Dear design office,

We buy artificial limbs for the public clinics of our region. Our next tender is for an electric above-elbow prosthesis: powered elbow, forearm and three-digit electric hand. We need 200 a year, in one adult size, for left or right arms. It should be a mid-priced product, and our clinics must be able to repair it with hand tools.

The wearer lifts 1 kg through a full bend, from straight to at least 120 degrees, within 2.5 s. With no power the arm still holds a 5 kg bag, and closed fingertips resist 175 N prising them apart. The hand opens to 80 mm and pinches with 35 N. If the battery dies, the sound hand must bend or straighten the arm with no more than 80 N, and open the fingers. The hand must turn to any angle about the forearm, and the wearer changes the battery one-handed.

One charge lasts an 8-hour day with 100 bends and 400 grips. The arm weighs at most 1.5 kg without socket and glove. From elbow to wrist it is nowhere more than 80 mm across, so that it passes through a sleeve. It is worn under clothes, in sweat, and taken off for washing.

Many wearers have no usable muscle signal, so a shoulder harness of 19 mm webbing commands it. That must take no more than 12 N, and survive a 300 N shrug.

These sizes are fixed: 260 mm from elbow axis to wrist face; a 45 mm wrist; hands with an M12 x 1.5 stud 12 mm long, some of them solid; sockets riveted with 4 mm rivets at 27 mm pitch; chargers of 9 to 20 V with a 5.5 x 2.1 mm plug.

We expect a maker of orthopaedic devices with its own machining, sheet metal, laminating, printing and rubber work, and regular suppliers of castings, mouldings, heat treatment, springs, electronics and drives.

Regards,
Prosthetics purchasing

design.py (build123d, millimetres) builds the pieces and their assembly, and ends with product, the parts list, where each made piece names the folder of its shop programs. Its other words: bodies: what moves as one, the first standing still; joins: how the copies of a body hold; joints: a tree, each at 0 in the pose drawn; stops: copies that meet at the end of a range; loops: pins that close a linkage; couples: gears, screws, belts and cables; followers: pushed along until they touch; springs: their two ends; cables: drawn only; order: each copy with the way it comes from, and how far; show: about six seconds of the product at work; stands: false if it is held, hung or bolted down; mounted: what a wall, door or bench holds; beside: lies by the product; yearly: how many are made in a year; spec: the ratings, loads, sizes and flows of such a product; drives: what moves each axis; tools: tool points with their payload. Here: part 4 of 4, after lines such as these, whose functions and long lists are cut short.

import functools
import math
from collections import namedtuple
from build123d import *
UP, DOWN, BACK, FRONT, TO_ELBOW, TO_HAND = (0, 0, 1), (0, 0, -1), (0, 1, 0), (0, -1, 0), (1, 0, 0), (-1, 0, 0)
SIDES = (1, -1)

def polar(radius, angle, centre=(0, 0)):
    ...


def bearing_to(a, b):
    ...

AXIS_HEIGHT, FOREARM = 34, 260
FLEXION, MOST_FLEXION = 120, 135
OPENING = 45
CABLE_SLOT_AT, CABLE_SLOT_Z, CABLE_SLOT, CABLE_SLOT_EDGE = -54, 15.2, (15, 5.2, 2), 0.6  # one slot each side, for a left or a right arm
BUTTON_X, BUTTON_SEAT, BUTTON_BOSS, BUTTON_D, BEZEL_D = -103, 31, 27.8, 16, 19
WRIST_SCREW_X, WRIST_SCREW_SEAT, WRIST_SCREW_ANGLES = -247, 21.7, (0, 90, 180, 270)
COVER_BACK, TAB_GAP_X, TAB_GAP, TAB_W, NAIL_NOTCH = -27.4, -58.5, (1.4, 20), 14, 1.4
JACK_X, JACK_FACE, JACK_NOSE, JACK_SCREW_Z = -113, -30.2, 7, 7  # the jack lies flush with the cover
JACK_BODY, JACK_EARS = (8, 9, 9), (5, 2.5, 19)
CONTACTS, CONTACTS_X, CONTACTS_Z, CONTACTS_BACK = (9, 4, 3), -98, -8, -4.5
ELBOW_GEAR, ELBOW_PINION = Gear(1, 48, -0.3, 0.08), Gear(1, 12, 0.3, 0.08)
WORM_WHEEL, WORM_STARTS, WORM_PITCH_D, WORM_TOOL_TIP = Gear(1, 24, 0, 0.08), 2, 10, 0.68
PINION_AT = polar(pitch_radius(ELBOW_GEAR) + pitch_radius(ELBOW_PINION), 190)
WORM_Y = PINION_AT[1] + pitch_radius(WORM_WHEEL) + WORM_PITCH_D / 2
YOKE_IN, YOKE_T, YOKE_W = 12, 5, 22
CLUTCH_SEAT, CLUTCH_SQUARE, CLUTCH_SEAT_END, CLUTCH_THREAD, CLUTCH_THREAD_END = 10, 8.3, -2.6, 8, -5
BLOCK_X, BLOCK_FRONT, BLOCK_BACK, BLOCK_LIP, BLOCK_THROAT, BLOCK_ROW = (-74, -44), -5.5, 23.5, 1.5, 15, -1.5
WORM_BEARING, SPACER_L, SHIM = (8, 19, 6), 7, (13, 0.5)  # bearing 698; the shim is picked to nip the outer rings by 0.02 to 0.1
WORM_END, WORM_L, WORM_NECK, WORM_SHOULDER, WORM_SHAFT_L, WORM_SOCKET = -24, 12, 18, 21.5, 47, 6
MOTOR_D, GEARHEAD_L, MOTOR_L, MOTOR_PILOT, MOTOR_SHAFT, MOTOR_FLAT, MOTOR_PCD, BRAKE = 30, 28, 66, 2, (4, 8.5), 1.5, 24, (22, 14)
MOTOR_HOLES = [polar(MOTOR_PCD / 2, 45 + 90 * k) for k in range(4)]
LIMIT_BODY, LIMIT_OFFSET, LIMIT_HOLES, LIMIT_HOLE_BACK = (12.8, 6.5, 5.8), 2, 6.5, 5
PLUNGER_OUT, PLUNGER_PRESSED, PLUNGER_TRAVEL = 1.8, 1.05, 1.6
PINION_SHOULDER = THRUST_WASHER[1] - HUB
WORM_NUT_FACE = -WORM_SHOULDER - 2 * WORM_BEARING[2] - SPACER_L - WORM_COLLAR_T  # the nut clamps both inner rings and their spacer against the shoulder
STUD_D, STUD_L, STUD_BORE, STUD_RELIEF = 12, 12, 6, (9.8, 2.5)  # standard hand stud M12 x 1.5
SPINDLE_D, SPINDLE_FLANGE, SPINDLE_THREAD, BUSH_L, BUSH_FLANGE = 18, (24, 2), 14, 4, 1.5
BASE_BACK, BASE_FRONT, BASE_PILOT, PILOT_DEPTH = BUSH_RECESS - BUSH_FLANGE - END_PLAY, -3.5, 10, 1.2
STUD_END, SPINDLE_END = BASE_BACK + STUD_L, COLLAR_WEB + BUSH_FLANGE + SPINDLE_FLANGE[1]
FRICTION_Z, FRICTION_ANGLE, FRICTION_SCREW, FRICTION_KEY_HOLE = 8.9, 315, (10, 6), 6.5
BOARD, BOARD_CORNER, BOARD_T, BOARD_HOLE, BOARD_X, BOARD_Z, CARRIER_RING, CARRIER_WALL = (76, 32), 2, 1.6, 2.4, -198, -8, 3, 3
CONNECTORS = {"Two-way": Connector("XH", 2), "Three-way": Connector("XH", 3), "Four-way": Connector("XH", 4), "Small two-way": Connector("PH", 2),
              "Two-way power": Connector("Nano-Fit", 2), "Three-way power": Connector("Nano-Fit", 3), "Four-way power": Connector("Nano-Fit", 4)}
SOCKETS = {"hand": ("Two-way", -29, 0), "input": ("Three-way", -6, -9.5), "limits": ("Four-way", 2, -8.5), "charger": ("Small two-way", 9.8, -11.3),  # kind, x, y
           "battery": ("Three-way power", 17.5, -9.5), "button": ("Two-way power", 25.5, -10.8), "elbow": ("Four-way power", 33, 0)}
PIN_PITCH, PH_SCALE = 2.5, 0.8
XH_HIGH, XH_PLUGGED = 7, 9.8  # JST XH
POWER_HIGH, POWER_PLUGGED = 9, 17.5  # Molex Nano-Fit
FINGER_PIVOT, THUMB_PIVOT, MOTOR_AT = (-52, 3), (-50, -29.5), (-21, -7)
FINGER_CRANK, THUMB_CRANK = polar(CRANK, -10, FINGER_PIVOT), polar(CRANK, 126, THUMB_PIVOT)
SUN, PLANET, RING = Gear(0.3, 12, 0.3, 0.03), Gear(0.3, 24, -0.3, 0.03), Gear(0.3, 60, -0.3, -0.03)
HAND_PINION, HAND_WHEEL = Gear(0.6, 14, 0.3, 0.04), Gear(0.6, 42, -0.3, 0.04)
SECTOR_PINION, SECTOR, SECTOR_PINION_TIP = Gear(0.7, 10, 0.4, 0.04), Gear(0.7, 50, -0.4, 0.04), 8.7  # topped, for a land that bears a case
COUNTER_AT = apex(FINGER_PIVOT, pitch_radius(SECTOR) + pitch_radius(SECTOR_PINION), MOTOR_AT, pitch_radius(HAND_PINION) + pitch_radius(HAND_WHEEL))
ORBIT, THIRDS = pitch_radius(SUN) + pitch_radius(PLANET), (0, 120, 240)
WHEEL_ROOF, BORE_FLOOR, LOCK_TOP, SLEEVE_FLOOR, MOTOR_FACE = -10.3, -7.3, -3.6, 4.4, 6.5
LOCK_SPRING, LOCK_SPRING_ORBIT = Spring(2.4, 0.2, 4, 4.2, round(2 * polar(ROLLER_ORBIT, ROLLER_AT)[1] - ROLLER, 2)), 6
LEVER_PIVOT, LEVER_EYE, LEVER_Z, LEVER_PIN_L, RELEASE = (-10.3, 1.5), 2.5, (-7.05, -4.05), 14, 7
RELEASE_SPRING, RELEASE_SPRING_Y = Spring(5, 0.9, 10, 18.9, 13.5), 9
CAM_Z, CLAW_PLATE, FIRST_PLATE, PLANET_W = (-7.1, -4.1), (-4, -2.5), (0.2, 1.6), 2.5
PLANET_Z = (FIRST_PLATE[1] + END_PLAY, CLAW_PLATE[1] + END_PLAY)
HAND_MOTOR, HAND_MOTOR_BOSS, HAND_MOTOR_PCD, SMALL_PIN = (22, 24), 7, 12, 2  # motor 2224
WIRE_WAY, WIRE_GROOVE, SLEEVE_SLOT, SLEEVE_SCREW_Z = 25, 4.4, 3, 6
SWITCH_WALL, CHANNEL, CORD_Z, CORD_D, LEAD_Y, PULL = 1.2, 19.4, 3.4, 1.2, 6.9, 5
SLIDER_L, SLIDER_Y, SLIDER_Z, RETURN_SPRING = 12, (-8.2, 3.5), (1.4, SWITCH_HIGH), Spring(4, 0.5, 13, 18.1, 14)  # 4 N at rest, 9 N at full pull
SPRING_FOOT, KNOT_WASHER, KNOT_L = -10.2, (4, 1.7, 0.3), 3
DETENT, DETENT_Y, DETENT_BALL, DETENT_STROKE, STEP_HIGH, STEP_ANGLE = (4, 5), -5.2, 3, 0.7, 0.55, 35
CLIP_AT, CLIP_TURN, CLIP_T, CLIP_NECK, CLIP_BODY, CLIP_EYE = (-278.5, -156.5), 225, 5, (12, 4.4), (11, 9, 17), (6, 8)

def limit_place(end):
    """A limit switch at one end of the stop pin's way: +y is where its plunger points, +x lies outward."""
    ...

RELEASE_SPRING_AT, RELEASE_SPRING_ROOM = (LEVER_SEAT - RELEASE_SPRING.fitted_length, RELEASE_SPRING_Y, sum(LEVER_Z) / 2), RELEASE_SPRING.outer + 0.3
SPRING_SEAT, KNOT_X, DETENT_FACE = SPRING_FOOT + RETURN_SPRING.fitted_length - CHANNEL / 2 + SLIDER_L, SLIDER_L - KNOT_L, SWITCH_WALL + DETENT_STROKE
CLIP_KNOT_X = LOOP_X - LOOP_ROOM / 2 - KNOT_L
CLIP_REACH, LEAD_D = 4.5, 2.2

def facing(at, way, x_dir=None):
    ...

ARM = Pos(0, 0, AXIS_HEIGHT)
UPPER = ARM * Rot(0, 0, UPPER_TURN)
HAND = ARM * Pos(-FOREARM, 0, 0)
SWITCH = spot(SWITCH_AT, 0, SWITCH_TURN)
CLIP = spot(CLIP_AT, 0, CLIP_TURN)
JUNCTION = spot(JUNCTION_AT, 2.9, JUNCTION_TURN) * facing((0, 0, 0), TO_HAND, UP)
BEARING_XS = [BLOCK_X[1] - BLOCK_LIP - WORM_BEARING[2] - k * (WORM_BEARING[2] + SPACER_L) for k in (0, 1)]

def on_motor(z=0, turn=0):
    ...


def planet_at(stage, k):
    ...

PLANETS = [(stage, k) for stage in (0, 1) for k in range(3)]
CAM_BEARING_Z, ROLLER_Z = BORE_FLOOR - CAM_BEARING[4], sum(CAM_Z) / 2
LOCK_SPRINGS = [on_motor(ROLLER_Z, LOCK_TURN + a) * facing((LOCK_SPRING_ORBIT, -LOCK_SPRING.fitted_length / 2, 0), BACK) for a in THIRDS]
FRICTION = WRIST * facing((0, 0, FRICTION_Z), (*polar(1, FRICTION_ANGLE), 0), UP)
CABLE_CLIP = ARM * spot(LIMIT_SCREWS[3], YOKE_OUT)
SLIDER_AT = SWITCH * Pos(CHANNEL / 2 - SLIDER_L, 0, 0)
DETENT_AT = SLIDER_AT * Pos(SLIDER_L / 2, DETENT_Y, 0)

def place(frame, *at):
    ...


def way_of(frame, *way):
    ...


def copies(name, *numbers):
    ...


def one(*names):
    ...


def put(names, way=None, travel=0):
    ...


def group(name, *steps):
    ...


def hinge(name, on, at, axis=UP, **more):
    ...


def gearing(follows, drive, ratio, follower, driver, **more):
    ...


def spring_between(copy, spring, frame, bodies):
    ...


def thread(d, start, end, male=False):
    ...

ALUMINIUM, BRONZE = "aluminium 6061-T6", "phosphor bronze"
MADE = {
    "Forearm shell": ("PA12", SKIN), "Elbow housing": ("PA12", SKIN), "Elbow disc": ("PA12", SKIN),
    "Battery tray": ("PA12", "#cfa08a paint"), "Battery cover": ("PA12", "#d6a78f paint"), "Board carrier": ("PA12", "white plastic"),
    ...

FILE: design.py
# Every machine screw, and the nuts of worm and clutch, go in with medium threadlocker.
# The dowels are hardened ones to ISO 8734
# Both circuit boards are lacquered, all but their contacts and the track of the pull switch's slider
STANDARD = {
    "Cross pin": "ISO2338 4x16", "Stop pin": "ISO2338 4x32", "Disc screw": "ISO10642 M3x16", "Shell screw": "ISO7380 M2.5x10", "Yoke screw": "ISO7380 M3x10",
    "Yoke dowel": "ISO2338 3x32", "Worm nut": "ISO4035 M8x1", "Clutch nut": "ISO4035 M8x1", "Worm bearing outer ring": "BEARING 698", "Worm bearing inner ring": "BEARING 698",
    "Gearmotor screw": "ISO4762 M3x35", "Limit screw": "ISO4762 M2x10", "Jack screw": "ISO10642 M2x5", "Wrist screw": "ISO7380 M2.5x5",
    "Carrier screw": "ISO4762 M2x6", "Clip screw": "ISO4762 M2x6", "Housing screw": "ISO7380 M2.5x10", "Board screw": "TAPPING 2.2x6.5",
    "Base screw": "ISO10642 M3x8", "Frame screw": "ISO7380 M2.5x6", "Frame dowel": "ISO2338 2.5x6", "Release pin": "ISO2338 2.5x14", "Guard screw": "TAPPING 2.2x6.5",
    "Sleeve set screw": "ISO4026 M3x6", "Motor screw": "ISO10642 M2x5", "First planet pin": "ISO2338 2.5x4", "Second planet pin": "ISO2338 2.5x4",
    "Index screw": "ISO7380 M3x10", "Middle screw": "ISO7380 M3x18", "Finger link pin": "ISO2338 3x20", "Thumb link pin": "ISO2338 3x10",
    "E-clip": "DIN6799 3.2", "Switch screw": "TAPPING 2.2x6.5", "Magnet": "MAGNET 4x1.5",
}
GEARMOTOR = "DC motor 7.4 V 3 A, 17 W out at 7000 rpm, with planetary gearhead 30 mm 13:1 and spring-applied brake 40 mN m, 7.4 V 0.3 A"
SMALL_MOTOR = "coreless DC motor 2224, 6 V 4.5 W, 8200 rpm"
LIMIT, PLUNGER = "long-stroke micro switch 12.8 x 6.5 x 5.8, 30 V 0.1 A, trips at 0.5 of 1.6 mm", "smooth ball spring plunger 4 x 5, 3 to 6 N over 0.8 mm"
F685, MF104 = "flanged ball bearing F685 5x11x3", "flanged ball bearing MF104ZZ 4x10x4"


def bought(name, material, finish, grams, threads=()):
    return {"bought": name, "material": material, "finish": finish, "grams": grams, **({"threads": list(threads)} if threads else {})}


FAMILIES = {"XH": ("JST", 3, "white"), "PH": ("JST", 2, "white"), "Nano-Fit": ("Molex", 6, "black")}
UNITS = {
    "Elbow gearmotor": bought(GEARMOTOR, "steel", "zinc steel", 205, (thread(3, (*at, 0), (*at, -6)) for at in MOTOR_HOLES)),
    "Elbow gearmotor output": bought(GEARMOTOR, "steel", "steel", 2),
    "Worm wheel": bought("stock worm wheel, module 1, 24 teeth, throated for a two-start worm of 10 mm, without hub, bored to order", BRONZE, "bronze", 16),
    "Clutch springs": bought("three disc springs DIN 2093 16 x 8.2 x 0.9 in series", "spring steel", "steel", 3.1),
    "Thrust washer": bought("shim ring DIN 988 6 x 12 x 0.5", "steel", "steel", 0.3), "Bearing shim": bought("shim ring DIN 988 13 x 19 x 0.5", "steel", "steel", 0.6),
    "Hand motor": bought(SMALL_MOTOR, "steel", "blackened steel", 45, (thread(2, (*polar(HAND_MOTOR_PCD / 2, a), MOTOR_FACE), (*polar(HAND_MOTOR_PCD / 2, a), MOTOR_FACE + 3.7)) for a in THIRDS)),
    "Hand motor rotor": bought(SMALL_MOTOR, "steel", "steel", 0.7),
    "Limit switch": bought(LIMIT, "PBT-GF30", "black plastic", 0.5), "Limit plunger": bought(LIMIT, "PBT-GF30", "red plastic", 0.1),
    "Lock bearing outer ring": bought(F685, "steel", "steel", 1), "Lock bearing inner ring": bought(F685, "steel", "steel", 0.4),
    "Tail bearing outer ring": bought(MF104, "steel", "steel", 1.1), "Tail bearing inner ring": bought(MF104, "steel", "steel", 0.4),
    "Detent body": bought(PLUNGER, "stainless steel 303", "stainless steel", 0.2), "Detent ball": bought(PLUNGER, "stainless steel 420", "stainless steel", 0.1),
    "Lock roller": bought("bearing roller 3 x 3", "bearing steel 100Cr6", "steel", 0.2),
    "Yoke post": bought("round spacer M3, 5 x 24", "brass", "brass", 2.5, [thread(3, (0, 0, 0), (0, 0, 2 * YOKE_IN))]),
    "Friction screw": bought("set screw ISO 4026 M10 x 1 x 6", "stainless steel 304", "stainless steel", 3, [thread(FRICTION_SCREW[0], (0, 0, 0), (0, 0, -FRICTION_SCREW[1]), True)]),
    "Disc springs": bought("four disc springs DIN 2093 8 x 3.2 x 0.5 in two nested pairs", "spring steel", "steel", 0.7),
    "Wrist socket": bought("concentric target 9 mm for spring pins, 2-pole 3 A, gold-plated", "brass", "brass", 2.5),
    "Wrist plug": bought("round spring-pin connector 9 mm, 2-pole 3 A, stroke 2 mm, 1 N a pin", "brass", "brass", 2),
    "Cable clip": bought("nylon P-clip 2.2 mm", "PA6", "white plastic", 0.1),
    "Power button": bought("latching push switch 16 mm, 36 V 5 A", "brass", "chrome", 14, [thread(BUTTON_D, (0, 0, 0), (0, 0, -12), True)]),
    "Button nut": bought("panel nut M16 x 1", "brass", "nickel", 2.5, [thread(BUTTON_D, (0, 0, 0), (0, 0, 3))]),
    "Charging jack": bought("power socket 5.5 x 2.1 with two tapped ears, 2 A", "PBT-GF30", "black plastic", 2,
                            (thread(2, (0, 0, up * JACK_SCREW_Z), (0, JACK_EARS[1], up * JACK_SCREW_Z)) for up in SIDES)),
    "Battery pack": bought("lithium-ion pack 2S 7.4 V 1000 mAh 5 A with protection, thermistor, three contact pads and a keyed corner", "PVC", "blue plastic", 46),
    "Pack contacts": bought("spring-pin battery connector 3-way 5 A, right-angle tails", "PA6", "black plastic", 0.3),
    "Foam pad": bought("self-adhesive foam pad 16 x 10 x 2.5", "foam", "black foam", 0.1),
    "Harness loop": bought("welded rectangular loop for 19 mm webbing, wire 2.5", "stainless steel 304", "stainless steel", 2.3),
    "Knot washer": bought("washer ISO 7089 M1.6", "stainless steel 304", "stainless steel", 0.03),
    "Cable tie": bought("nylon cable tie 2.5 mm", "PA6", "white plastic", 0.1),
    **{f"{name} {half}": bought(f"{maker} {kind.family} {word} {kind.ways}-way {amps} A", "PA6", f"{colour} plastic", round(0.1 * kind.ways + 0.1, 1))
       for name, kind in CONNECTORS.items() for maker, amps, colour in [FAMILIES[kind.family]] for half, word in (("socket", "header"), ("plug", "plug"))},
    "Lead socket": bought("JST XH in-line socket 3-way 3 A", "PA6", "white plastic", 0.4),
}
PIECES = {**{name: {"folder": name.lower().replace(" ", "_"), "material": material, "finish": finish} for name, (material, finish) in MADE.items()},
          **{name: {"bought": size, "finish": "stainless steel"} for name, size in STANDARD.items()}, **UNITS}
PIECES["Switch screw"]["finish"] = "blackened steel"
PIECES["Hand base"]["threads"] = [thread(STUD_D, (0, 0, BASE_BACK + STUD_RELIEF[1]), (0, 0, STUD_END), True)]
PIECES["Wrist spindle"]["threads"] = [thread(STUD_D, (0, 0, BASE_BACK), (0, 0, BASE_BACK + SPINDLE_THREAD))]
PIECES["Elbow pinion"]["threads"] = [thread(CLUTCH_THREAD, (0, 0, PINION_SHOULDER), (0, 0, CLUTCH_THREAD_END), True)]
PIECES["Worm"]["threads"] = [thread(WORM_BEARING[0], (0, 0, -WORM_SHAFT_L), (0, 0, WORM_NUT_FACE), True)]

BOARD_SOCKETS, BOARD_PLUGS = ([f"{kind} {half}-1" for kind in CONNECTORS] for half in ("socket", "plug"))
BODIES = {
    "upper arm": one("Elbow axle", "Elbow gear"),
    "forearm": [*one("Forearm shell", "Elbow housing", "Yoke post", "Worm block", "Worm hood", "Bearing shim", "Elbow gearmotor", "Cable clip", "Clip screw", "Power button", "Button nut", "Battery tray",
                     "Battery cover", "Battery pack", "Pack contacts", "Charging jack", "Wrist collar", "Friction shoe", "Disc springs", "Friction screw", "Wrist plug", "Board carrier", "Controller board"),
                *(copy for name, count in {"Shell screw": 6, "Housing screw": 3, "Yoke plate": 2, "Axle bush": 2, "Pinion bush": 2, "Yoke screw": 6, "Yoke dowel": 2, "Worm bearing outer ring": 2,
                                           "Bearing spacer": 2, "Gearmotor screw": 4, "Limit switch": 2, "Limit screw": 4, "Wrist screw": 4, "Wrist bush": 2, "Carrier screw": 2,
                                           "Board screw": 4, "Foam pad": 2, "Jack screw": 2}.items()
                  for copy in copies(name, *range(1, count + 1))), *BOARD_SOCKETS, *BOARD_PLUGS],
    # Until the clutch slips, the worm wheel turns with its cones as one body
    "elbow pinion": [*one("Elbow pinion", "Worm wheel", "Clutch springs", "Clutch nut", "Thrust washer"), *copies("Clutch cone", 1, 2)],
    "worm": [*one("Worm", "Inner spacer", "Worm collar", "Worm nut", "Elbow gearmotor output"), *copies("Worm bearing inner ring", 1, 2)],
    "bent limit": ["Limit plunger-1"], "straight limit": ["Limit plunger-2"],
    "hand": [*one("Hand base", "Wrist spindle", "Wrist socket", "Hand chassis", "Upper frame side", "Lower frame side", "Motor sleeve", "Sleeve set screw",
                  "Hand motor", "Motor cap", "Ring gear", "Lock bearing outer ring", "Tail bearing outer ring", "Release pin", "Release spring", "Gear guard", "Finger pin", "Thumb pin"),
             *(copy for name, count in {"Base screw": 4, "Frame screw": 6, "Frame dowel": 3, "Motor screw": 3, "Guard screw": 2, "Countershaft bush": 2, "E-clip": 2}.items()
               for copy in copies(name, *range(1, count + 1)))],
    "fingers": [*one("Finger sector", "Finger carrier", "Index core", "Index cover", "Middle core", "Middle cover", "Index screw", "Middle screw", "Finger link pin"), *copies("Digit bush", 1, 2)],
    "link": one("Thumb link"),
    "thumb": [*one("Thumb core", "Thumb cover", "Thumb link pin"), "Digit bush-3"],
    "countershaft": one("Countershaft", "Hand wheel"),
    # The claws have 7 degrees of lost motion each way, in which they free the rollers; claws, rollers and cam turn as one body
    "lock shaft": [*one("Lock shaft", "Hand pinion", "Claw carrier", "Pilot bush", "Lock bearing inner ring", "Tail bearing inner ring"), *copies("Lock roller", *range(1, 7)),
                   *copies("Lock spring", 1, 2, 3), *copies("Second planet pin", 1, 2, 3)],
    "slip": one("Lock ring"), "release": one("Release lever"),
    "first carrier": ["First carrier-1", "Sun shaft-1", *copies("First planet pin", 1, 2, 3)],
    "hand rotor": one("Hand motor rotor", "Sun gear"),
    **{f"planet {n}": [f"Planet gear-{n}"] for n in range(1, 7)},
    "slider": [*one("Switch slider", "Detent body", "Knot washer"), *copies("Magnet", 1, 2)], "detent": one("Detent ball"),
}
CARRIERS, STAGE = ("first carrier", "lock shaft"), 1 + RING.teeth / SUN.teeth
JOINTS = [
    hinge("elbow", "upper arm", place(ARM, 0, 0, 0), moves="forearm", range=[-FLEXION, MOST_FLEXION - FLEXION]),
    hinge("wrist", "forearm", place(HAND, 0, 0, 0), TO_ELBOW, moves="hand", holds_by=["Friction shoe-1", "Wrist spindle-1"]),  # all round, against 2.4 N m
    hinge("fingers", "hand", place(HAND, *FINGER_PIVOT, 0), DOWN, range=[0, OPENING]),
    hinge("link", "fingers", place(HAND, *FINGER_CRANK, 0)),
    hinge("thumb", "hand", place(HAND, *THUMB_PIVOT, 0)),
    hinge("elbow pinion", "forearm", place(ARM, *PINION_AT, 0)),
    hinge("worm", "forearm", place(ARM, BEARING_XS[0], WORM_Y, 0), TO_ELBOW),
    hinge("countershaft", "hand", place(HAND, *COUNTER_AT, 0)),
    *(hinge(name, "hand", place(HAND, *MOTOR_AT, z)) for name, z in (("lock shaft", BORE_FLOOR), ("first carrier", FIRST_PLATE[0]), ("hand rotor", MOTOR_FACE))),
    hinge("slip", "hand", place(HAND, *MOTOR_AT, ROLLER_Z), holds_by=["Release lever-1", "Lock ring-1"]),
    hinge("release", "hand", place(HAND, *LEVER_PIVOT, ROLLER_Z), range=[0, RELEASE]),
    *(hinge(f"planet {n}", CARRIERS[p[0]], place(HAND, *planet_at(*p), PLANET_Z[p[0]] + PLANET_W / 2)) for n, p in enumerate(PLANETS, 1)),
    *({"name": name, "type": "slide", "on": "forearm", "moves": name, "at": place(ARM * limit_place(end), 0, 0, 0), "axis": way_of(limit_place(end), 0, -1, 0), "range": [0, PLUNGER_TRAVEL]}
      for end, name in enumerate(("bent limit", "straight limit"))),
    {"name": "pull", "type": "slide", "on": "upper arm", "moves": "slider", "at": place(SLIDER_AT, 0, 0, 2), "axis": way_of(SWITCH, -1, 0, 0), "range": [0, PULL]},
    {"name": "detent", "type": "slide", "on": "slider", "moves": "detent", "at": place(DETENT_AT, 0, 0, DETENT_FACE), "axis": list(UP), "range": [0, DETENT_STROKE]},
]
COUPLES = [
    gearing("elbow pinion", "elbow", ELBOW_GEAR.teeth / ELBOW_PINION.teeth, "Elbow pinion-1", "Elbow gear-1"),
    gearing("worm", "elbow pinion", WORM_WHEEL.teeth / WORM_STARTS, "Worm-1", "Worm wheel-1"),
    gearing("countershaft", "fingers", SECTOR.teeth / SECTOR_PINION.teeth, "Countershaft-1", "Finger sector-1"),
    gearing("lock shaft", "countershaft", -HAND_WHEEL.teeth / HAND_PINION.teeth, "Hand pinion-1", "Hand wheel-1"),
    gearing("first carrier", "lock shaft", STAGE, "Sun shaft-1", "Planet gear-4", planet=True),
    gearing("hand rotor", "first carrier", STAGE, "Sun gear-1", "Planet gear-1", planet=True),
    *(gearing(f"planet {n}", CARRIERS[p[0]], -RING.teeth / PLANET.teeth, f"Planet gear-{n}", "Ring gear-1", planet=True) for n, p in enumerate(PLANETS, 1)),
]
PRESSED = [
    *((f"Strap key-{n}", host) for n in (1, 2) for host in (f"Socket strap-{n}", "Elbow axle-1")),
    ("Cross pin-1", "Elbow gear-1"), ("Stop pin-1", "Elbow gear-1"), ("Lock bearing inner ring-1", "Lock shaft-1"), ("Tail bearing inner ring-1", "Lock shaft-1"),
    *((f"{name}-{n}", f"Yoke plate-{n}") for name in ("Axle bush", "Pinion bush") for n in (1, 2)),
    *((f"{name}-{n}", host) for n in (1, 2) for name, host in (("Yoke dowel", "Worm block-1"), ("Worm bearing inner ring", "Worm-1"), ("Wrist bush", "Wrist collar-1"))),
    *((f"{name}-{n}", host) for n in (1, 2, 3) for name, host in (("Frame dowel", "Hand chassis-1"), ("First planet pin", "First carrier-1"), ("Second planet pin", "Claw carrier-1"))),
    *((copy, "Hand chassis-1") for copy in one("Ring gear", "Release pin", "Lock bearing outer ring", "Countershaft bush")),
    ("Tail bearing outer ring-1", "Lower frame side-1"), ("Countershaft bush-2", "Lower frame side-1"),
    ("Pilot bush-1", "Claw carrier-1"), ("Motor cap-1", "Motor sleeve-1"),
    ("Digit bush-1", "Finger carrier-1"), ("Digit bush-1", "Index core-1"), ("Digit bush-2", "Finger sector-1"), ("Digit bush-2", "Middle core-1"), ("Digit bush-3", "Thumb core-1"),
    ("Finger link pin-1", "Finger sector-1"), ("Finger link pin-1", "Finger carrier-1"), ("Thumb link pin-1", "Thumb core-1"),
    *zip(BOARD_PLUGS, BOARD_SOCKETS), ("Three-way plug-2", "Lead socket-1"),  # the plugs hold by their own catches
]
JOINS = [*([*pair, "press"] for pair in PRESSED), *([copy, "Controller board-1", "solder"] for copy in BOARD_SOCKETS),
         *([f"{name} cover-1", f"{name} core-1", "overmould"] for name in ("Index", "Middle", "Thumb")),
         ["Battery tray-1", "Forearm shell-1", "glue"], ["Battery cover-1", "Battery tray-1", "snap"], *([pad, "Battery cover-1", "glue"] for pad in copies("Foam pad", 1, 2)),
         ["Pack contacts-1", "Battery tray-1", "glue"], ["Sun gear-1", "Hand motor rotor-1", "glue"], ["Sun shaft-1", "First carrier-1", "glue"],
         ["Hand pinion-1", "Lock shaft-1", "glue"], ["Hand wheel-1", "Countershaft-1", "glue"], ["Worm hood-1", "Worm block-1", "glue"],
         ["Wrist socket-1", "Hand base-1", "glue"], ["Wrist plug-1", "Board carrier-1", "glue"],
         *([copy, "Switch slider-1", "glue"] for copy in [*copies("Magnet", 1, 2), "Detent body-1", "Knot washer-1"]),
         *([copy, "Harness clip-1", "glue"] for copy in ("Knot washer-2", "Harness loop-1"))]

CROSS_PIN_WAY, FRICTION_WAY = way_of(UPPER, 1, 0, 0), way_of(FRICTION, 0, 0, 1)
ORDER = [
    put(["Forearm shell-1"]),
    put(["Power button-1"], UP, 25), {"put": ["Button nut-1"], "path": [[0, 0, -18], [120, 0, 0]]},
    group("hand",
          put(["Hand chassis-1"]),
          put(["Countershaft bush-1"], DOWN, 20), put(one("Lock bearing outer ring", "Lock bearing inner ring"), UP, 30),
          put(["Lock ring-1"], UP, 25), put(["Ring gear-1"], UP, 25), put(["Lock shaft-1"], UP, 35), put(copies("Lock roller", *range(1, 7)), UP, 25), put(copies("Lock spring", 1, 2, 3), UP, 25),
          group("second stage", put(["Claw carrier-1"]), put(["Pilot bush-1"], UP, 6), put(copies("Second planet pin", 1, 2, 3), UP, 8)), put(["@second stage"], UP, 25),
          put(copies("Planet gear", 4, 5, 6), UP, 20),
          group("first stage", put(["First carrier-1"]), put(copies("First planet pin", 1, 2, 3), UP, 6), put(["Sun shaft-1"], DOWN, 6)), put(["@first stage"], UP, 22),
          put(copies("Planet gear", 1, 2, 3), UP, 16),
          put(["Hand pinion-1"], DOWN, 10), put(["Countershaft-1"], DOWN, 22), put(["Hand wheel-1"], DOWN, 10),
          put(["Frame dowel-1"], UP, 8), put(copies("Frame dowel", 2, 3), DOWN, 8),
          group("lower side", put(["Lower frame side-1"]), put(["Countershaft bush-2"], UP, 6), put(one("Tail bearing outer ring", "Tail bearing inner ring"), UP, 6)),
          put(["@lower side"], DOWN, 15), put(copies("Frame screw", 4, 5, 6), DOWN, 10),
          group("digits",
                put(["Finger sector-1"]), put(["Digit bush-2"], DOWN, 14), put(["Finger link pin-1"], UP, 22), put(["Thumb link-1"], UP, 14),
                put(["Finger carrier-1"], UP, 14), put(["Digit bush-1"], UP, 14),
                group("index", put(["Index core-1"]), put(["Index cover-1"], TO_HAND, 60)), put(["@index"], UP, 15), put(["Index screw-1"], UP, 14),
                group("middle", put(["Middle core-1"]), put(["Middle cover-1"], TO_HAND, 60)), put(["@middle"], DOWN, 15), put(["Middle screw-1"], DOWN, 22),
                group("thumb", put(["Thumb core-1"]), put(["Thumb cover-1"], TO_HAND, 60), put(["Digit bush-3"], UP, 14)), put(["@thumb"], FRONT, 20), put(["Thumb link pin-1"], UP, 14)),
          put(["@digits"], (*polar(1, bearing_to(COUNTER_AT, FINGER_PIVOT)), 0), 35),
          put(["Upper frame side-1"], UP, 15), put(copies("Frame screw", 1, 2, 3), UP, 10),
          put(["Finger pin-1", "Thumb pin-1"], UP, 40), put(copies("E-clip", 1, 2), TO_HAND, 6),
          put(["Gear guard-1"], BACK, 16), put(copies("Guard screw", 1, 2), DOWN, 10),
          put(["Release spring-1"], TO_ELBOW, 26), put(["Release lever-1"], TO_ELBOW, 32), put(["Release pin-1"], DOWN, 20),
          group("hand motor", put(["Motor sleeve-1"]), put(one("Hand motor", "Hand motor rotor"), UP, 32), put(copies("Motor screw", 1, 2, 3), DOWN, 8), put(["Sun gear-1"], DOWN, 6)),
          put(["@hand motor"], UP, 20), put(["Sleeve set screw-1"], BACK, 12), put(["Motor cap-1"], UP, 10),
          put(["Hand base-1"], TO_ELBOW, 10), put(copies("Base screw", 1, 2, 3, 4), TO_ELBOW, 12), put(["Wrist socket-1"], TO_ELBOW, 16)),
    group("wrist unit",
          put(["Wrist collar-1"]), put(["Wrist bush-1"], TO_HAND, 8), put(["Wrist bush-2"], TO_ELBOW, 8), put(["Wrist spindle-1"], TO_ELBOW, 22),
          put(["Friction shoe-1"], FRICTION_WAY, 16), put(["Disc springs-1"], FRICTION_WAY, 14), put(["Friction screw-1"], FRICTION_WAY, 10),
          group("carrier", put(["Board carrier-1"]), put(["Wrist plug-1"], TO_HAND, 10)), put(["@carrier"], TO_ELBOW, 24), put(copies("Carrier screw", 1, 2), TO_ELBOW, 10),
          group("controller", put(["Controller board-1"]), put(BOARD_SOCKETS, UP, 5)), put(["@controller"], UP, 25), put(copies("Board screw", 1, 2, 3, 4), UP, 10),
          put(BOARD_PLUGS, UP, 10)),
    group("elbow unit",
          put(["Yoke plate-2"]), put(["Axle bush-2", "Pinion bush-2"], UP, 8),
          put(one("Limit switch", "Limit plunger"), UP, 10), put(["Limit switch-2", "Limit plunger-2"], UP, 10), put(copies("Limit screw", 1, 2, 3, 4), UP, 14),
          group("elbow countershaft", put(["Elbow pinion-1"]), put(["Clutch cone-1"], DOWN, 24), put(["Worm wheel-1"], DOWN, 24), put(["Clutch cone-2"], DOWN, 20),
                put(["Clutch springs-1"], DOWN, 18), put(["Clutch nut-1"], DOWN, 14), put(["Thrust washer-1"], DOWN, 10)),
          put(["@elbow countershaft"], UP, 20),
          group("fixed gear", put(["Elbow gear-1"]), put(["Stop pin-1"], UP, 30)), put(["@fixed gear"], UP, 36),
          put(["Yoke post-1"], UP, 26), put(["Yoke screw-4"], DOWN, 14),
          group("upper plate", put(["Yoke plate-1"]), put(["Axle bush-1", "Pinion bush-1"], DOWN, 8)), put(["@upper plate"], UP, 12), put(["Yoke screw-1"], UP, 14),
          put(["Elbow axle-1"], UP, 52), put(["Cross pin-1"], CROSS_PIN_WAY, 36),
          group("worm drive",
                put(["Worm-1"]), put(one("Worm bearing outer ring", "Worm bearing inner ring"), TO_HAND, 26), put(["Inner spacer-1"], TO_HAND, 22), put(["Bearing spacer-1"], TO_HAND, 22),
                put(["Worm bearing outer ring-2", "Worm bearing inner ring-2"], TO_HAND, 14), put(["Worm collar-1"], TO_HAND, 10), put(["Worm nut-1"], TO_HAND, 8),
                put(["Worm block-1"], TO_ELBOW, 54), put(["Bearing spacer-2"], TO_HAND, 14), put(["Bearing shim-1"], TO_HAND, 6),
                put(one("Elbow gearmotor", "Elbow gearmotor output"), TO_HAND, 14), put(copies("Gearmotor screw", 1, 2, 3, 4), TO_ELBOW, 38), put(["Worm hood-1"], TO_ELBOW, 26)),
          put(["@worm drive"], BACK, 32), put(copies("Yoke dowel", 1, 2), UP, 36),
          put(copies("Yoke screw", 2, 3), UP, 14), put(copies("Yoke screw", 5, 6), DOWN, 14), put(["Cable clip-1"], UP, 6), put(["Clip screw-1"], UP, 10)),
    put(["@elbow unit"], TO_ELBOW, 150), put(copies("Shell screw", 1, 2, 3, 4), BACK, 16), put(copies("Shell screw", 5, 6), FRONT, 16),
    put(["Elbow housing-1"], TO_ELBOW, 40), put(["Housing screw-1"], FRONT, 14), put(copies("Housing screw", 2, 3), BACK, 14),
    *(put([f"{name}-{n}"], (0, 0, up), 18) for n, up in enumerate(SIDES, 1) for name in ("Socket strap", "Strap key", "Elbow disc", "Disc screw")),
    group("battery bay", put(["Battery tray-1"]), put(["Pack contacts-1"], FRONT, 26)),
    put(["@battery bay"], FRONT, 26),
    put(["@wrist unit"], TO_HAND, 105),  # last, since the leads are plugged in while it stands out of the shell
    *(put([f"Wrist screw-{n}"], (0, *polar(1, a)), 10) for n, a in enumerate(WRIST_SCREW_ANGLES, 1)),
    put(["@hand"], TO_HAND, 16), put(["Battery pack-1"], FRONT, 26),
    group("cover", put(["Battery cover-1"]), put(copies("Foam pad", 1, 2), BACK, 12), put(["Charging jack-1"], BACK, 14), put(copies("Jack screw", 1, 2), FRONT, 8)),
    put(["@cover"], FRONT, 18),
    put(["Switch case-1"], UP, 15), put(["Cable tie-1"], UP, 12),
    group("slider", put(["Switch slider-1"]), put(copies("Magnet", 1, 2), UP, 6), put(one("Detent body", "Detent ball"), DOWN, 8),
          put(["Knot washer-1"], way_of(SWITCH, 1, 0, 0), 6), put(["Return spring-1"], way_of(SWITCH, -1, 0, 0), 12)),
    put(["@slider"], UP, 12),
    put(["Switch board-1"], UP, 8), put(copies("Switch screw", 1, 2), UP, 10),
    group("clip", put(["Harness clip-1"]), put(["Knot washer-2"], DOWN, 8), put(["Harness loop-1"], DOWN, 8)), put(["@clip"], UP, 10),
    put(["Lead socket-1"], UP, 10), put(["Three-way plug-2"], way_of(JUNCTION, 0, 0, 1), 10),
]


Leg = namedtuple("Leg", "body frame points cornered", defaults=[False])
LANES, LOOP_END, ARCH = (12.7, 3.2), -234, 5.5  # of the service loops over the controller


def wiring(d, finishes, *legs):
    """One cable for each core, side by side through the points of the legs, or round them where they are corners; from one body to the next they hang in a free bow."""
    spread = d / 2 / math.sin(math.pi / len(finishes)) if len(finishes) > 1 else 0
    spots = [(leg, (leg.frame * Pos(*at)).position) for leg in legs for at in leg.points]
    runs = [(b - a).normalized() for (_, a), (_, b) in zip(spots, spots[1:])]
    free, path = [a.body != b.body for (a, _), (b, _) in zip(spots, spots[1:])], []
    for (leg, at), before, after, from_free, to_free in zip(spots, [runs[0], *runs], [*runs, runs[-1]], [False, *free], [*free, False]):
        before, after = after if from_free else before, before if to_free else after
        reach = (3 * d + spread) * math.tan(math.radians(before.get_angle(after) / 2)) * leg.cornered
        path += [(leg.body, at - before * reach, before), (leg.body, at + after * reach, after)] if reach > 0.2 else [(leg.body, at, (before + after).normalized())]
    cores = [{"d": d, "finish": finish, "through": []} for finish in finishes]
    across, last = runs[0].cross(Vector(0.1, 1, 0.1)).cross(runs[0]).normalized(), runs[0]
    for body, at, way in path:
        across, last = across - (last + way) * across.dot(way) / (1 + last.dot(way)), way
        for k, core in enumerate(cores):
            beside = at + across.rotate(Axis((0, 0, 0), way), 360 * k / len(cores)) * spread
            core["through"].append([body, [round(v, 2) for v in beside], [round(v, 3) for v in way]])
    return cores


def plug_top(socket, pole=0):
    kind, x, y = SOCKETS[socket]
    plugged = {"XH": XH_PLUGGED, "PH": PH_SCALE * XH_PLUGGED, "Nano-Fit": POWER_PLUGGED}[CONNECTORS[kind].family]
    return BOARD_X + x, y + pole * PIN_PITCH / 2, BOARD_Z + BOARD_T + plugged


def looped_into(socket, level, pole=0, lanes=LANES, start=-176):
    """The loop that lets a lead reach out of the wrist end of the shell, and its way into its plug."""
    (x, y, top), (out, back) = plug_top(socket, pole), lanes
    over = max(level, top + ARCH + 1.4 * (pole < 0))  # the far pole passes over the near one
    end, climb = max(LOOP_END, x - 50), [(x - 5 - (over - level) / 4 + pole, back, level)] if over > level else []
    return Leg("forearm", ARM, [(start, out, level), (end, out, level), (end, back, level), *climb, (x, back, over), (x, y, over), (x, y, top)], True)


def inside(*points, cornered=False):
    return Leg("forearm", ARM, points, cornered)


def over_motor(level):
    """The way over the elbow's motor and down behind its brake to a loop's level."""
    return (-136, 8, level + 9), (MOTOR_BACK + 1, LANES[0], level + 7), (MOTOR_BACK - 8, LANES[0], level)


def behind_brake(y, level):
    return (MOTOR_BACK - 3.5, y, level), (MOTOR_BACK - 3.5, LANES[0], level)


def on_floor(*points):
    return Leg("upper arm", Location(), points)


def from_limit(end):
    return Leg("forearm", ARM * limit_place(end), [(LIMIT_OFFSET, -LIMIT_BODY[1] - y, 0) for y in (3, 3.2)])


PAIR, THREE_CORES = ["#a01822 plastic", "black plastic"], ["#a01822 plastic", "#7a1a26 plastic", "#d8c8c8 plastic"]
POLES = [(1, PAIR[:1]), (-1, PAIR[1:])]
# From its plug to the slot the lead hangs free, with slack for the whole swing; the socket's end is made 8 mm clear of the ball, and the sleeve passes under it.
SLEEVED = [on_floor((9, -85, 9), (14, -82.5, 10.5)), inside(*((*polar(r, CABLE_SLOT_AT + turn), CABLE_SLOT_Z) for r, turn in ((33.5, 10), (28, 3), (22, 0))))]
MOTOR_BACK, MOTOR_LANES, MOTOR_LEVEL = BLOCK_X[0] - MOTOR_L - BRAKE[1], (7.2, 16.9), -1.7
LEADS = [
    wiring(1, THREE_CORES, Leg("upper arm", JUNCTION, [(0, 0, 0), (0, 0, -4)]), on_floor((-20, -101, 3.5), (-7, -92.5, 5.5)), *SLEEVED, inside((10.5, -15.6, 17), (7, -14.6, 19.2), (1, -15, 19.3)),
           Leg("forearm", CABLE_CLIP, [(x, -CLIP_REACH, LEAD_D / 2 + 0.8) for x in (5, -5)]), inside((-60, -11, 19.5), (-85, -12.5, 19.5)),
           inside((-112, -13, 20), *over_motor(12.8), cornered=True), looped_into("input", 12.8)),
    wiring(4.4, ["white plastic"], *SLEEVED),
    wiring(1, THREE_CORES, Leg("upper arm", JUNCTION, [(0, 0, XH_PLUGGED), (0, 0, XH_PLUGGED + 4)]),
           on_floor((-59, -123, 1.8), (-82, -134.5, 1.4), (-115, -137, 1.4), (-149, -136, 1.4), (-183, -139.5, 1.4), (-204, -144.5, 2)),
           Leg("upper arm", SWITCH, [*((x, LEAD_Y, CORD_Z) for x in (20, 14, 11.3, 9.5)), (5, LEAD_Y + 0.5, 6), (0.5, LEAD_Y + 1.2, 8.6), (-1.5, LEAD_Y + 1.4, 8.8)])),
    wiring(CORD_D, ["#c8c850 plastic cord"], Leg("slider", SLIDER_AT, [(KNOT_X + KNOT_WASHER[2], 0, CORD_Z)]), Leg("upper arm", SWITCH, [(-10, 0, CORD_Z), (-17, 0, CORD_Z), (-30, -0.3, 3)]),
           Leg("upper arm", CLIP, [(x, 0, CLIP_T / 2) for x in (-2, 2, 8, CLIP_KNOT_X + KNOT_WASHER[2])])),
    wiring(0.8, PAIR, from_limit(0), inside((22.5, 3, -9), (22.5, -6, -9), (15, -17, -9), (0, -23.5, -9.5), (-12, -25.5, -10), (-24, -25, -10)),
           inside((-46, -17, -9), (-47, -16, 16.5), (-113, -15, 17.8), *over_motor(10.7), cornered=True), looped_into("limits", 10.7, -2)),
    wiring(0.8, PAIR, from_limit(1), inside((-10.5, -22.8, -8), (-23, -23.2, -7.5), (-47, -13.5, -9.5), (-47, -13.5, 15.5), (-113, -13, 16), *over_motor(8.9), cornered=True), looped_into("limits", 8.9, 2)),
    wiring(1, PAIR, inside((JACK_X, COVER_BACK + JACK_BODY[1], 0), (JACK_X, -5.6, 0), (-124, -5.6, 0), (-124, -15, 0), (-146, -15, 0), (-146, -15, 8), (-123, -15, 8), (-123, -9, 15.3),
                           *over_motor(7.1), cornered=True), looped_into("charger", 7.1)),  # its first loop lets the cover come off
    wiring(1.3, [*PAIR, "yellow plastic"], inside((CONTACTS_X - CONTACTS[0] / 2, -6.1, CONTACTS_Z), (-127, -5.6, CONTACTS_Z), (-142, -4.3, 4.7), *behind_brake(-4.3, 4.7), cornered=True),
           looped_into("battery", 4.7)),
    *(wiring(1.3, finish, inside((BUTTON_X - 1.4, 2 * pole - 3, 12.5), (-129, 2 * pole - 3, 12.5), (-135, pole - 8, 11), (-146, pole - 8, 1.4 - 0.7 * pole), *behind_brake(pole - 8, 1.4 - 0.7 * pole), cornered=True),
             looped_into("button", 1.4 - 0.7 * pole, pole)) for pole, finish in POLES),
    wiring(1.3, [*PAIR, "orange plastic", "white plastic"], inside((MOTOR_BACK, MOTOR_LANES[0], MOTOR_LEVEL)), looped_into("elbow", MOTOR_LEVEL, lanes=MOTOR_LANES)),
    *(wiring(1, finish, Leg("hand", on_motor(0, WIRE_WAY), [(11.6, 0.7 * pole, MOTOR_FACE + HAND_MOTOR[1]), (11.6, 0.7 * pole, 25), (13.3, 0.7 * pole, 21)]),
             Leg("hand", HAND, [(x, 0.6 * pole, z) for x, z in ((-6, 17), (-5.7, 12), (-6.5, 6), (-5.7, 1.9), (-1.5, 0), (0, 0))])) for pole, finish in POLES),
    *(wiring(1, finish, inside((SPINDLE_END + 0.5 + CARRIER_WALL - FOREARM, 0.6 * pole, 0), (-233.3, 0.6 * pole, 0), (-233.3, pole, 7), (*plug_top("hand", pole)[:2], 7), plug_top("hand", pole), cornered=True))
      for pole, finish in POLES),
]

product = {
    "name": "Above-elbow electric prosthesis",
    "yearly": 200,
    "pieces": PIECES,
    "bodies": BODIES,
    "joins": JOINS,
    "joints": JOINTS,
    "stops": [{"joint": "release", "at": RELEASE, "between": ["Release lever-1", "Hand chassis-1"]},
              *({"joint": "pull", "at": at, "between": ["Switch slider-1", "Switch case-1"]} for at in (0, PULL))],
    "loops": [{"between": ["link", "thumb"], "at": place(HAND, *THUMB_CRANK, 0), "axis": list(UP)}],
    "couples": COUPLES,
    "followers": [*({"joint": name, "between": [f"Limit plunger-{n}", "Stop pin-1"], "toward": -1} for n, name in enumerate(("bent limit", "straight limit"), 1)),
                  {"joint": "release", "between": ["Release lever-1", "Lock ring-1"], "toward": -1}, {"joint": "detent", "between": ["Detent ball-1", "Switch case-1"], "toward": -1}],

    "springs": [spring_between("Return spring-1", RETURN_SPRING, SWITCH * facing((SPRING_FOOT, 0, CORD_Z), TO_ELBOW), ("upper arm", "slider")),
                spring_between("Release spring-1", RELEASE_SPRING, HAND * facing(RELEASE_SPRING_AT, TO_ELBOW), ("hand", "release")),
                *(spring_between(f"Lock spring-{n}", LOCK_SPRING, at, ("lock shaft", "lock shaft")) for n, at in enumerate(LOCK_SPRINGS, 1))],
    # Elbow: 23 mN m at 3 A and 31 at 4 A, through 624:1 at 39% with the worm nearly dry (49% greased); the forearm and 1 kg in the hand ask 4.8 N m, and 6.1 while they speed up.
    # The motor's brake closes when its power goes, and holds 25 N m even without the worm's friction.
    # The clutch in the worm wheel slips from 24 N m: it spares teeth, bearings and straps, and lets the sound hand bend or straighten a dead arm with 70 N.
    # The limit switches read the elbow itself, so a slip loses no setting.
    # Fingers: 6.7 mN m at 1 A and 13.6 at 2 A, through 540:1 at 66%; the peak pinches with 40 N. Their brake is the roller backlock.
    "drives": [{"joint": "elbow", "by": one("Elbow gearmotor", "Elbow gearmotor output"), "rated": 5.6, "peak": 7.5, "speed": 67, "brake": True},
               {"joint": "fingers", "by": one("Hand motor", "Hand motor rotor"), "rated": 2.4, "peak": 4.8, "speed": 90, "brake": True}],
    "tools": [{"on": "Thumb cover-1", "at": place(HAND, -95, -35, 0), "payload_kg": 1}],
    # Rails: VBAT, 7.4 V 5 A from the protected pack through a 5 A fuse and the power button; +5V, 30 mA from the controller's regulator.
    # The power button cuts both drives, which run one at a time, and so closes the elbow's brake.
    # Charging: a 9 to 20 V adapter, fuse F2 and blocking diode D1, then the charger U5, 8.4 V 0.5 A, which the pack's thermistor stops when hot or cold.
    # While an adapter is plugged in, Q3 shuts the regulator down, and with it both bridges.
    # Elbow motor, 3 A rated, on the bridge Q4 to Q9, which U3 cuts off at 4 A in the shunt R1; its brake, 0.3 A, is lifted by Q1: four wires to the elbow plug.
    # Hand motor, pulsed down to 6 V, 1 A rated, on the bridge Q10 to Q15, cut off at 2 A in R2: two wires by way of the sprung pins in the wrist.
    # Each half bridge is interlocked, so that its high and low sides can't be held on together; a motor coasts before it is reversed.
    # Limit switches: inputs of U3, a pair of wires each to the limits plug.
    # Pull switch: Hall sensor on +5V, three cores by way of the in-line plug to an analogue input of U3, which R13 pulls to zero when it is unplugged.
    # Sounder: the piezo BZ1 on an output of U3, which reads the pack through R8 and R9 and beeps from 6.8 V down, while there is charge left to straighten the arm.
    # U3 is programmed through its test pads. The pulsing, the current limits, the brake's timing, the warning and the reading of the pull are its program's work, and that program is still to be written
    "cables": [core for cores in LEADS for core in cores],
    "order": ORDER,
    "show": [{"move": {"elbow": -80, "fingers": OPENING}, "seconds": 1.6}, {"move": {"wrist": 80}, "seconds": 0.9}, {"move": {"fingers": 10}, "seconds": 0.7},
             {"move": {"elbow": 10}, "seconds": 1.6}, {"move": {"wrist": -20, "fingers": OPENING}, "seconds": 0.9}, {"move": {"elbow": 0, "wrist": 0, "fingers": 0}, "seconds": 0.7}],
    "stands": False,
    "mounted": copies("Socket strap", 1, 2),
    "beside": one("Switch case", "Harness clip", "Lead socket"),
    "spec": {"grams": 1300,
             "volts": 7.4, "run_hours": 8, "mates": [["Hand base-1", "M12x1.5"], ["Wrist spindle-1", "M12x1.5"]],
             "loads": [{"joint": "elbow", "newton_metres": 20}, {"joint": "fingers", "newton_metres": 19},
                       {"joint": "pull", "newtons": 300}]},  # a shrug
}
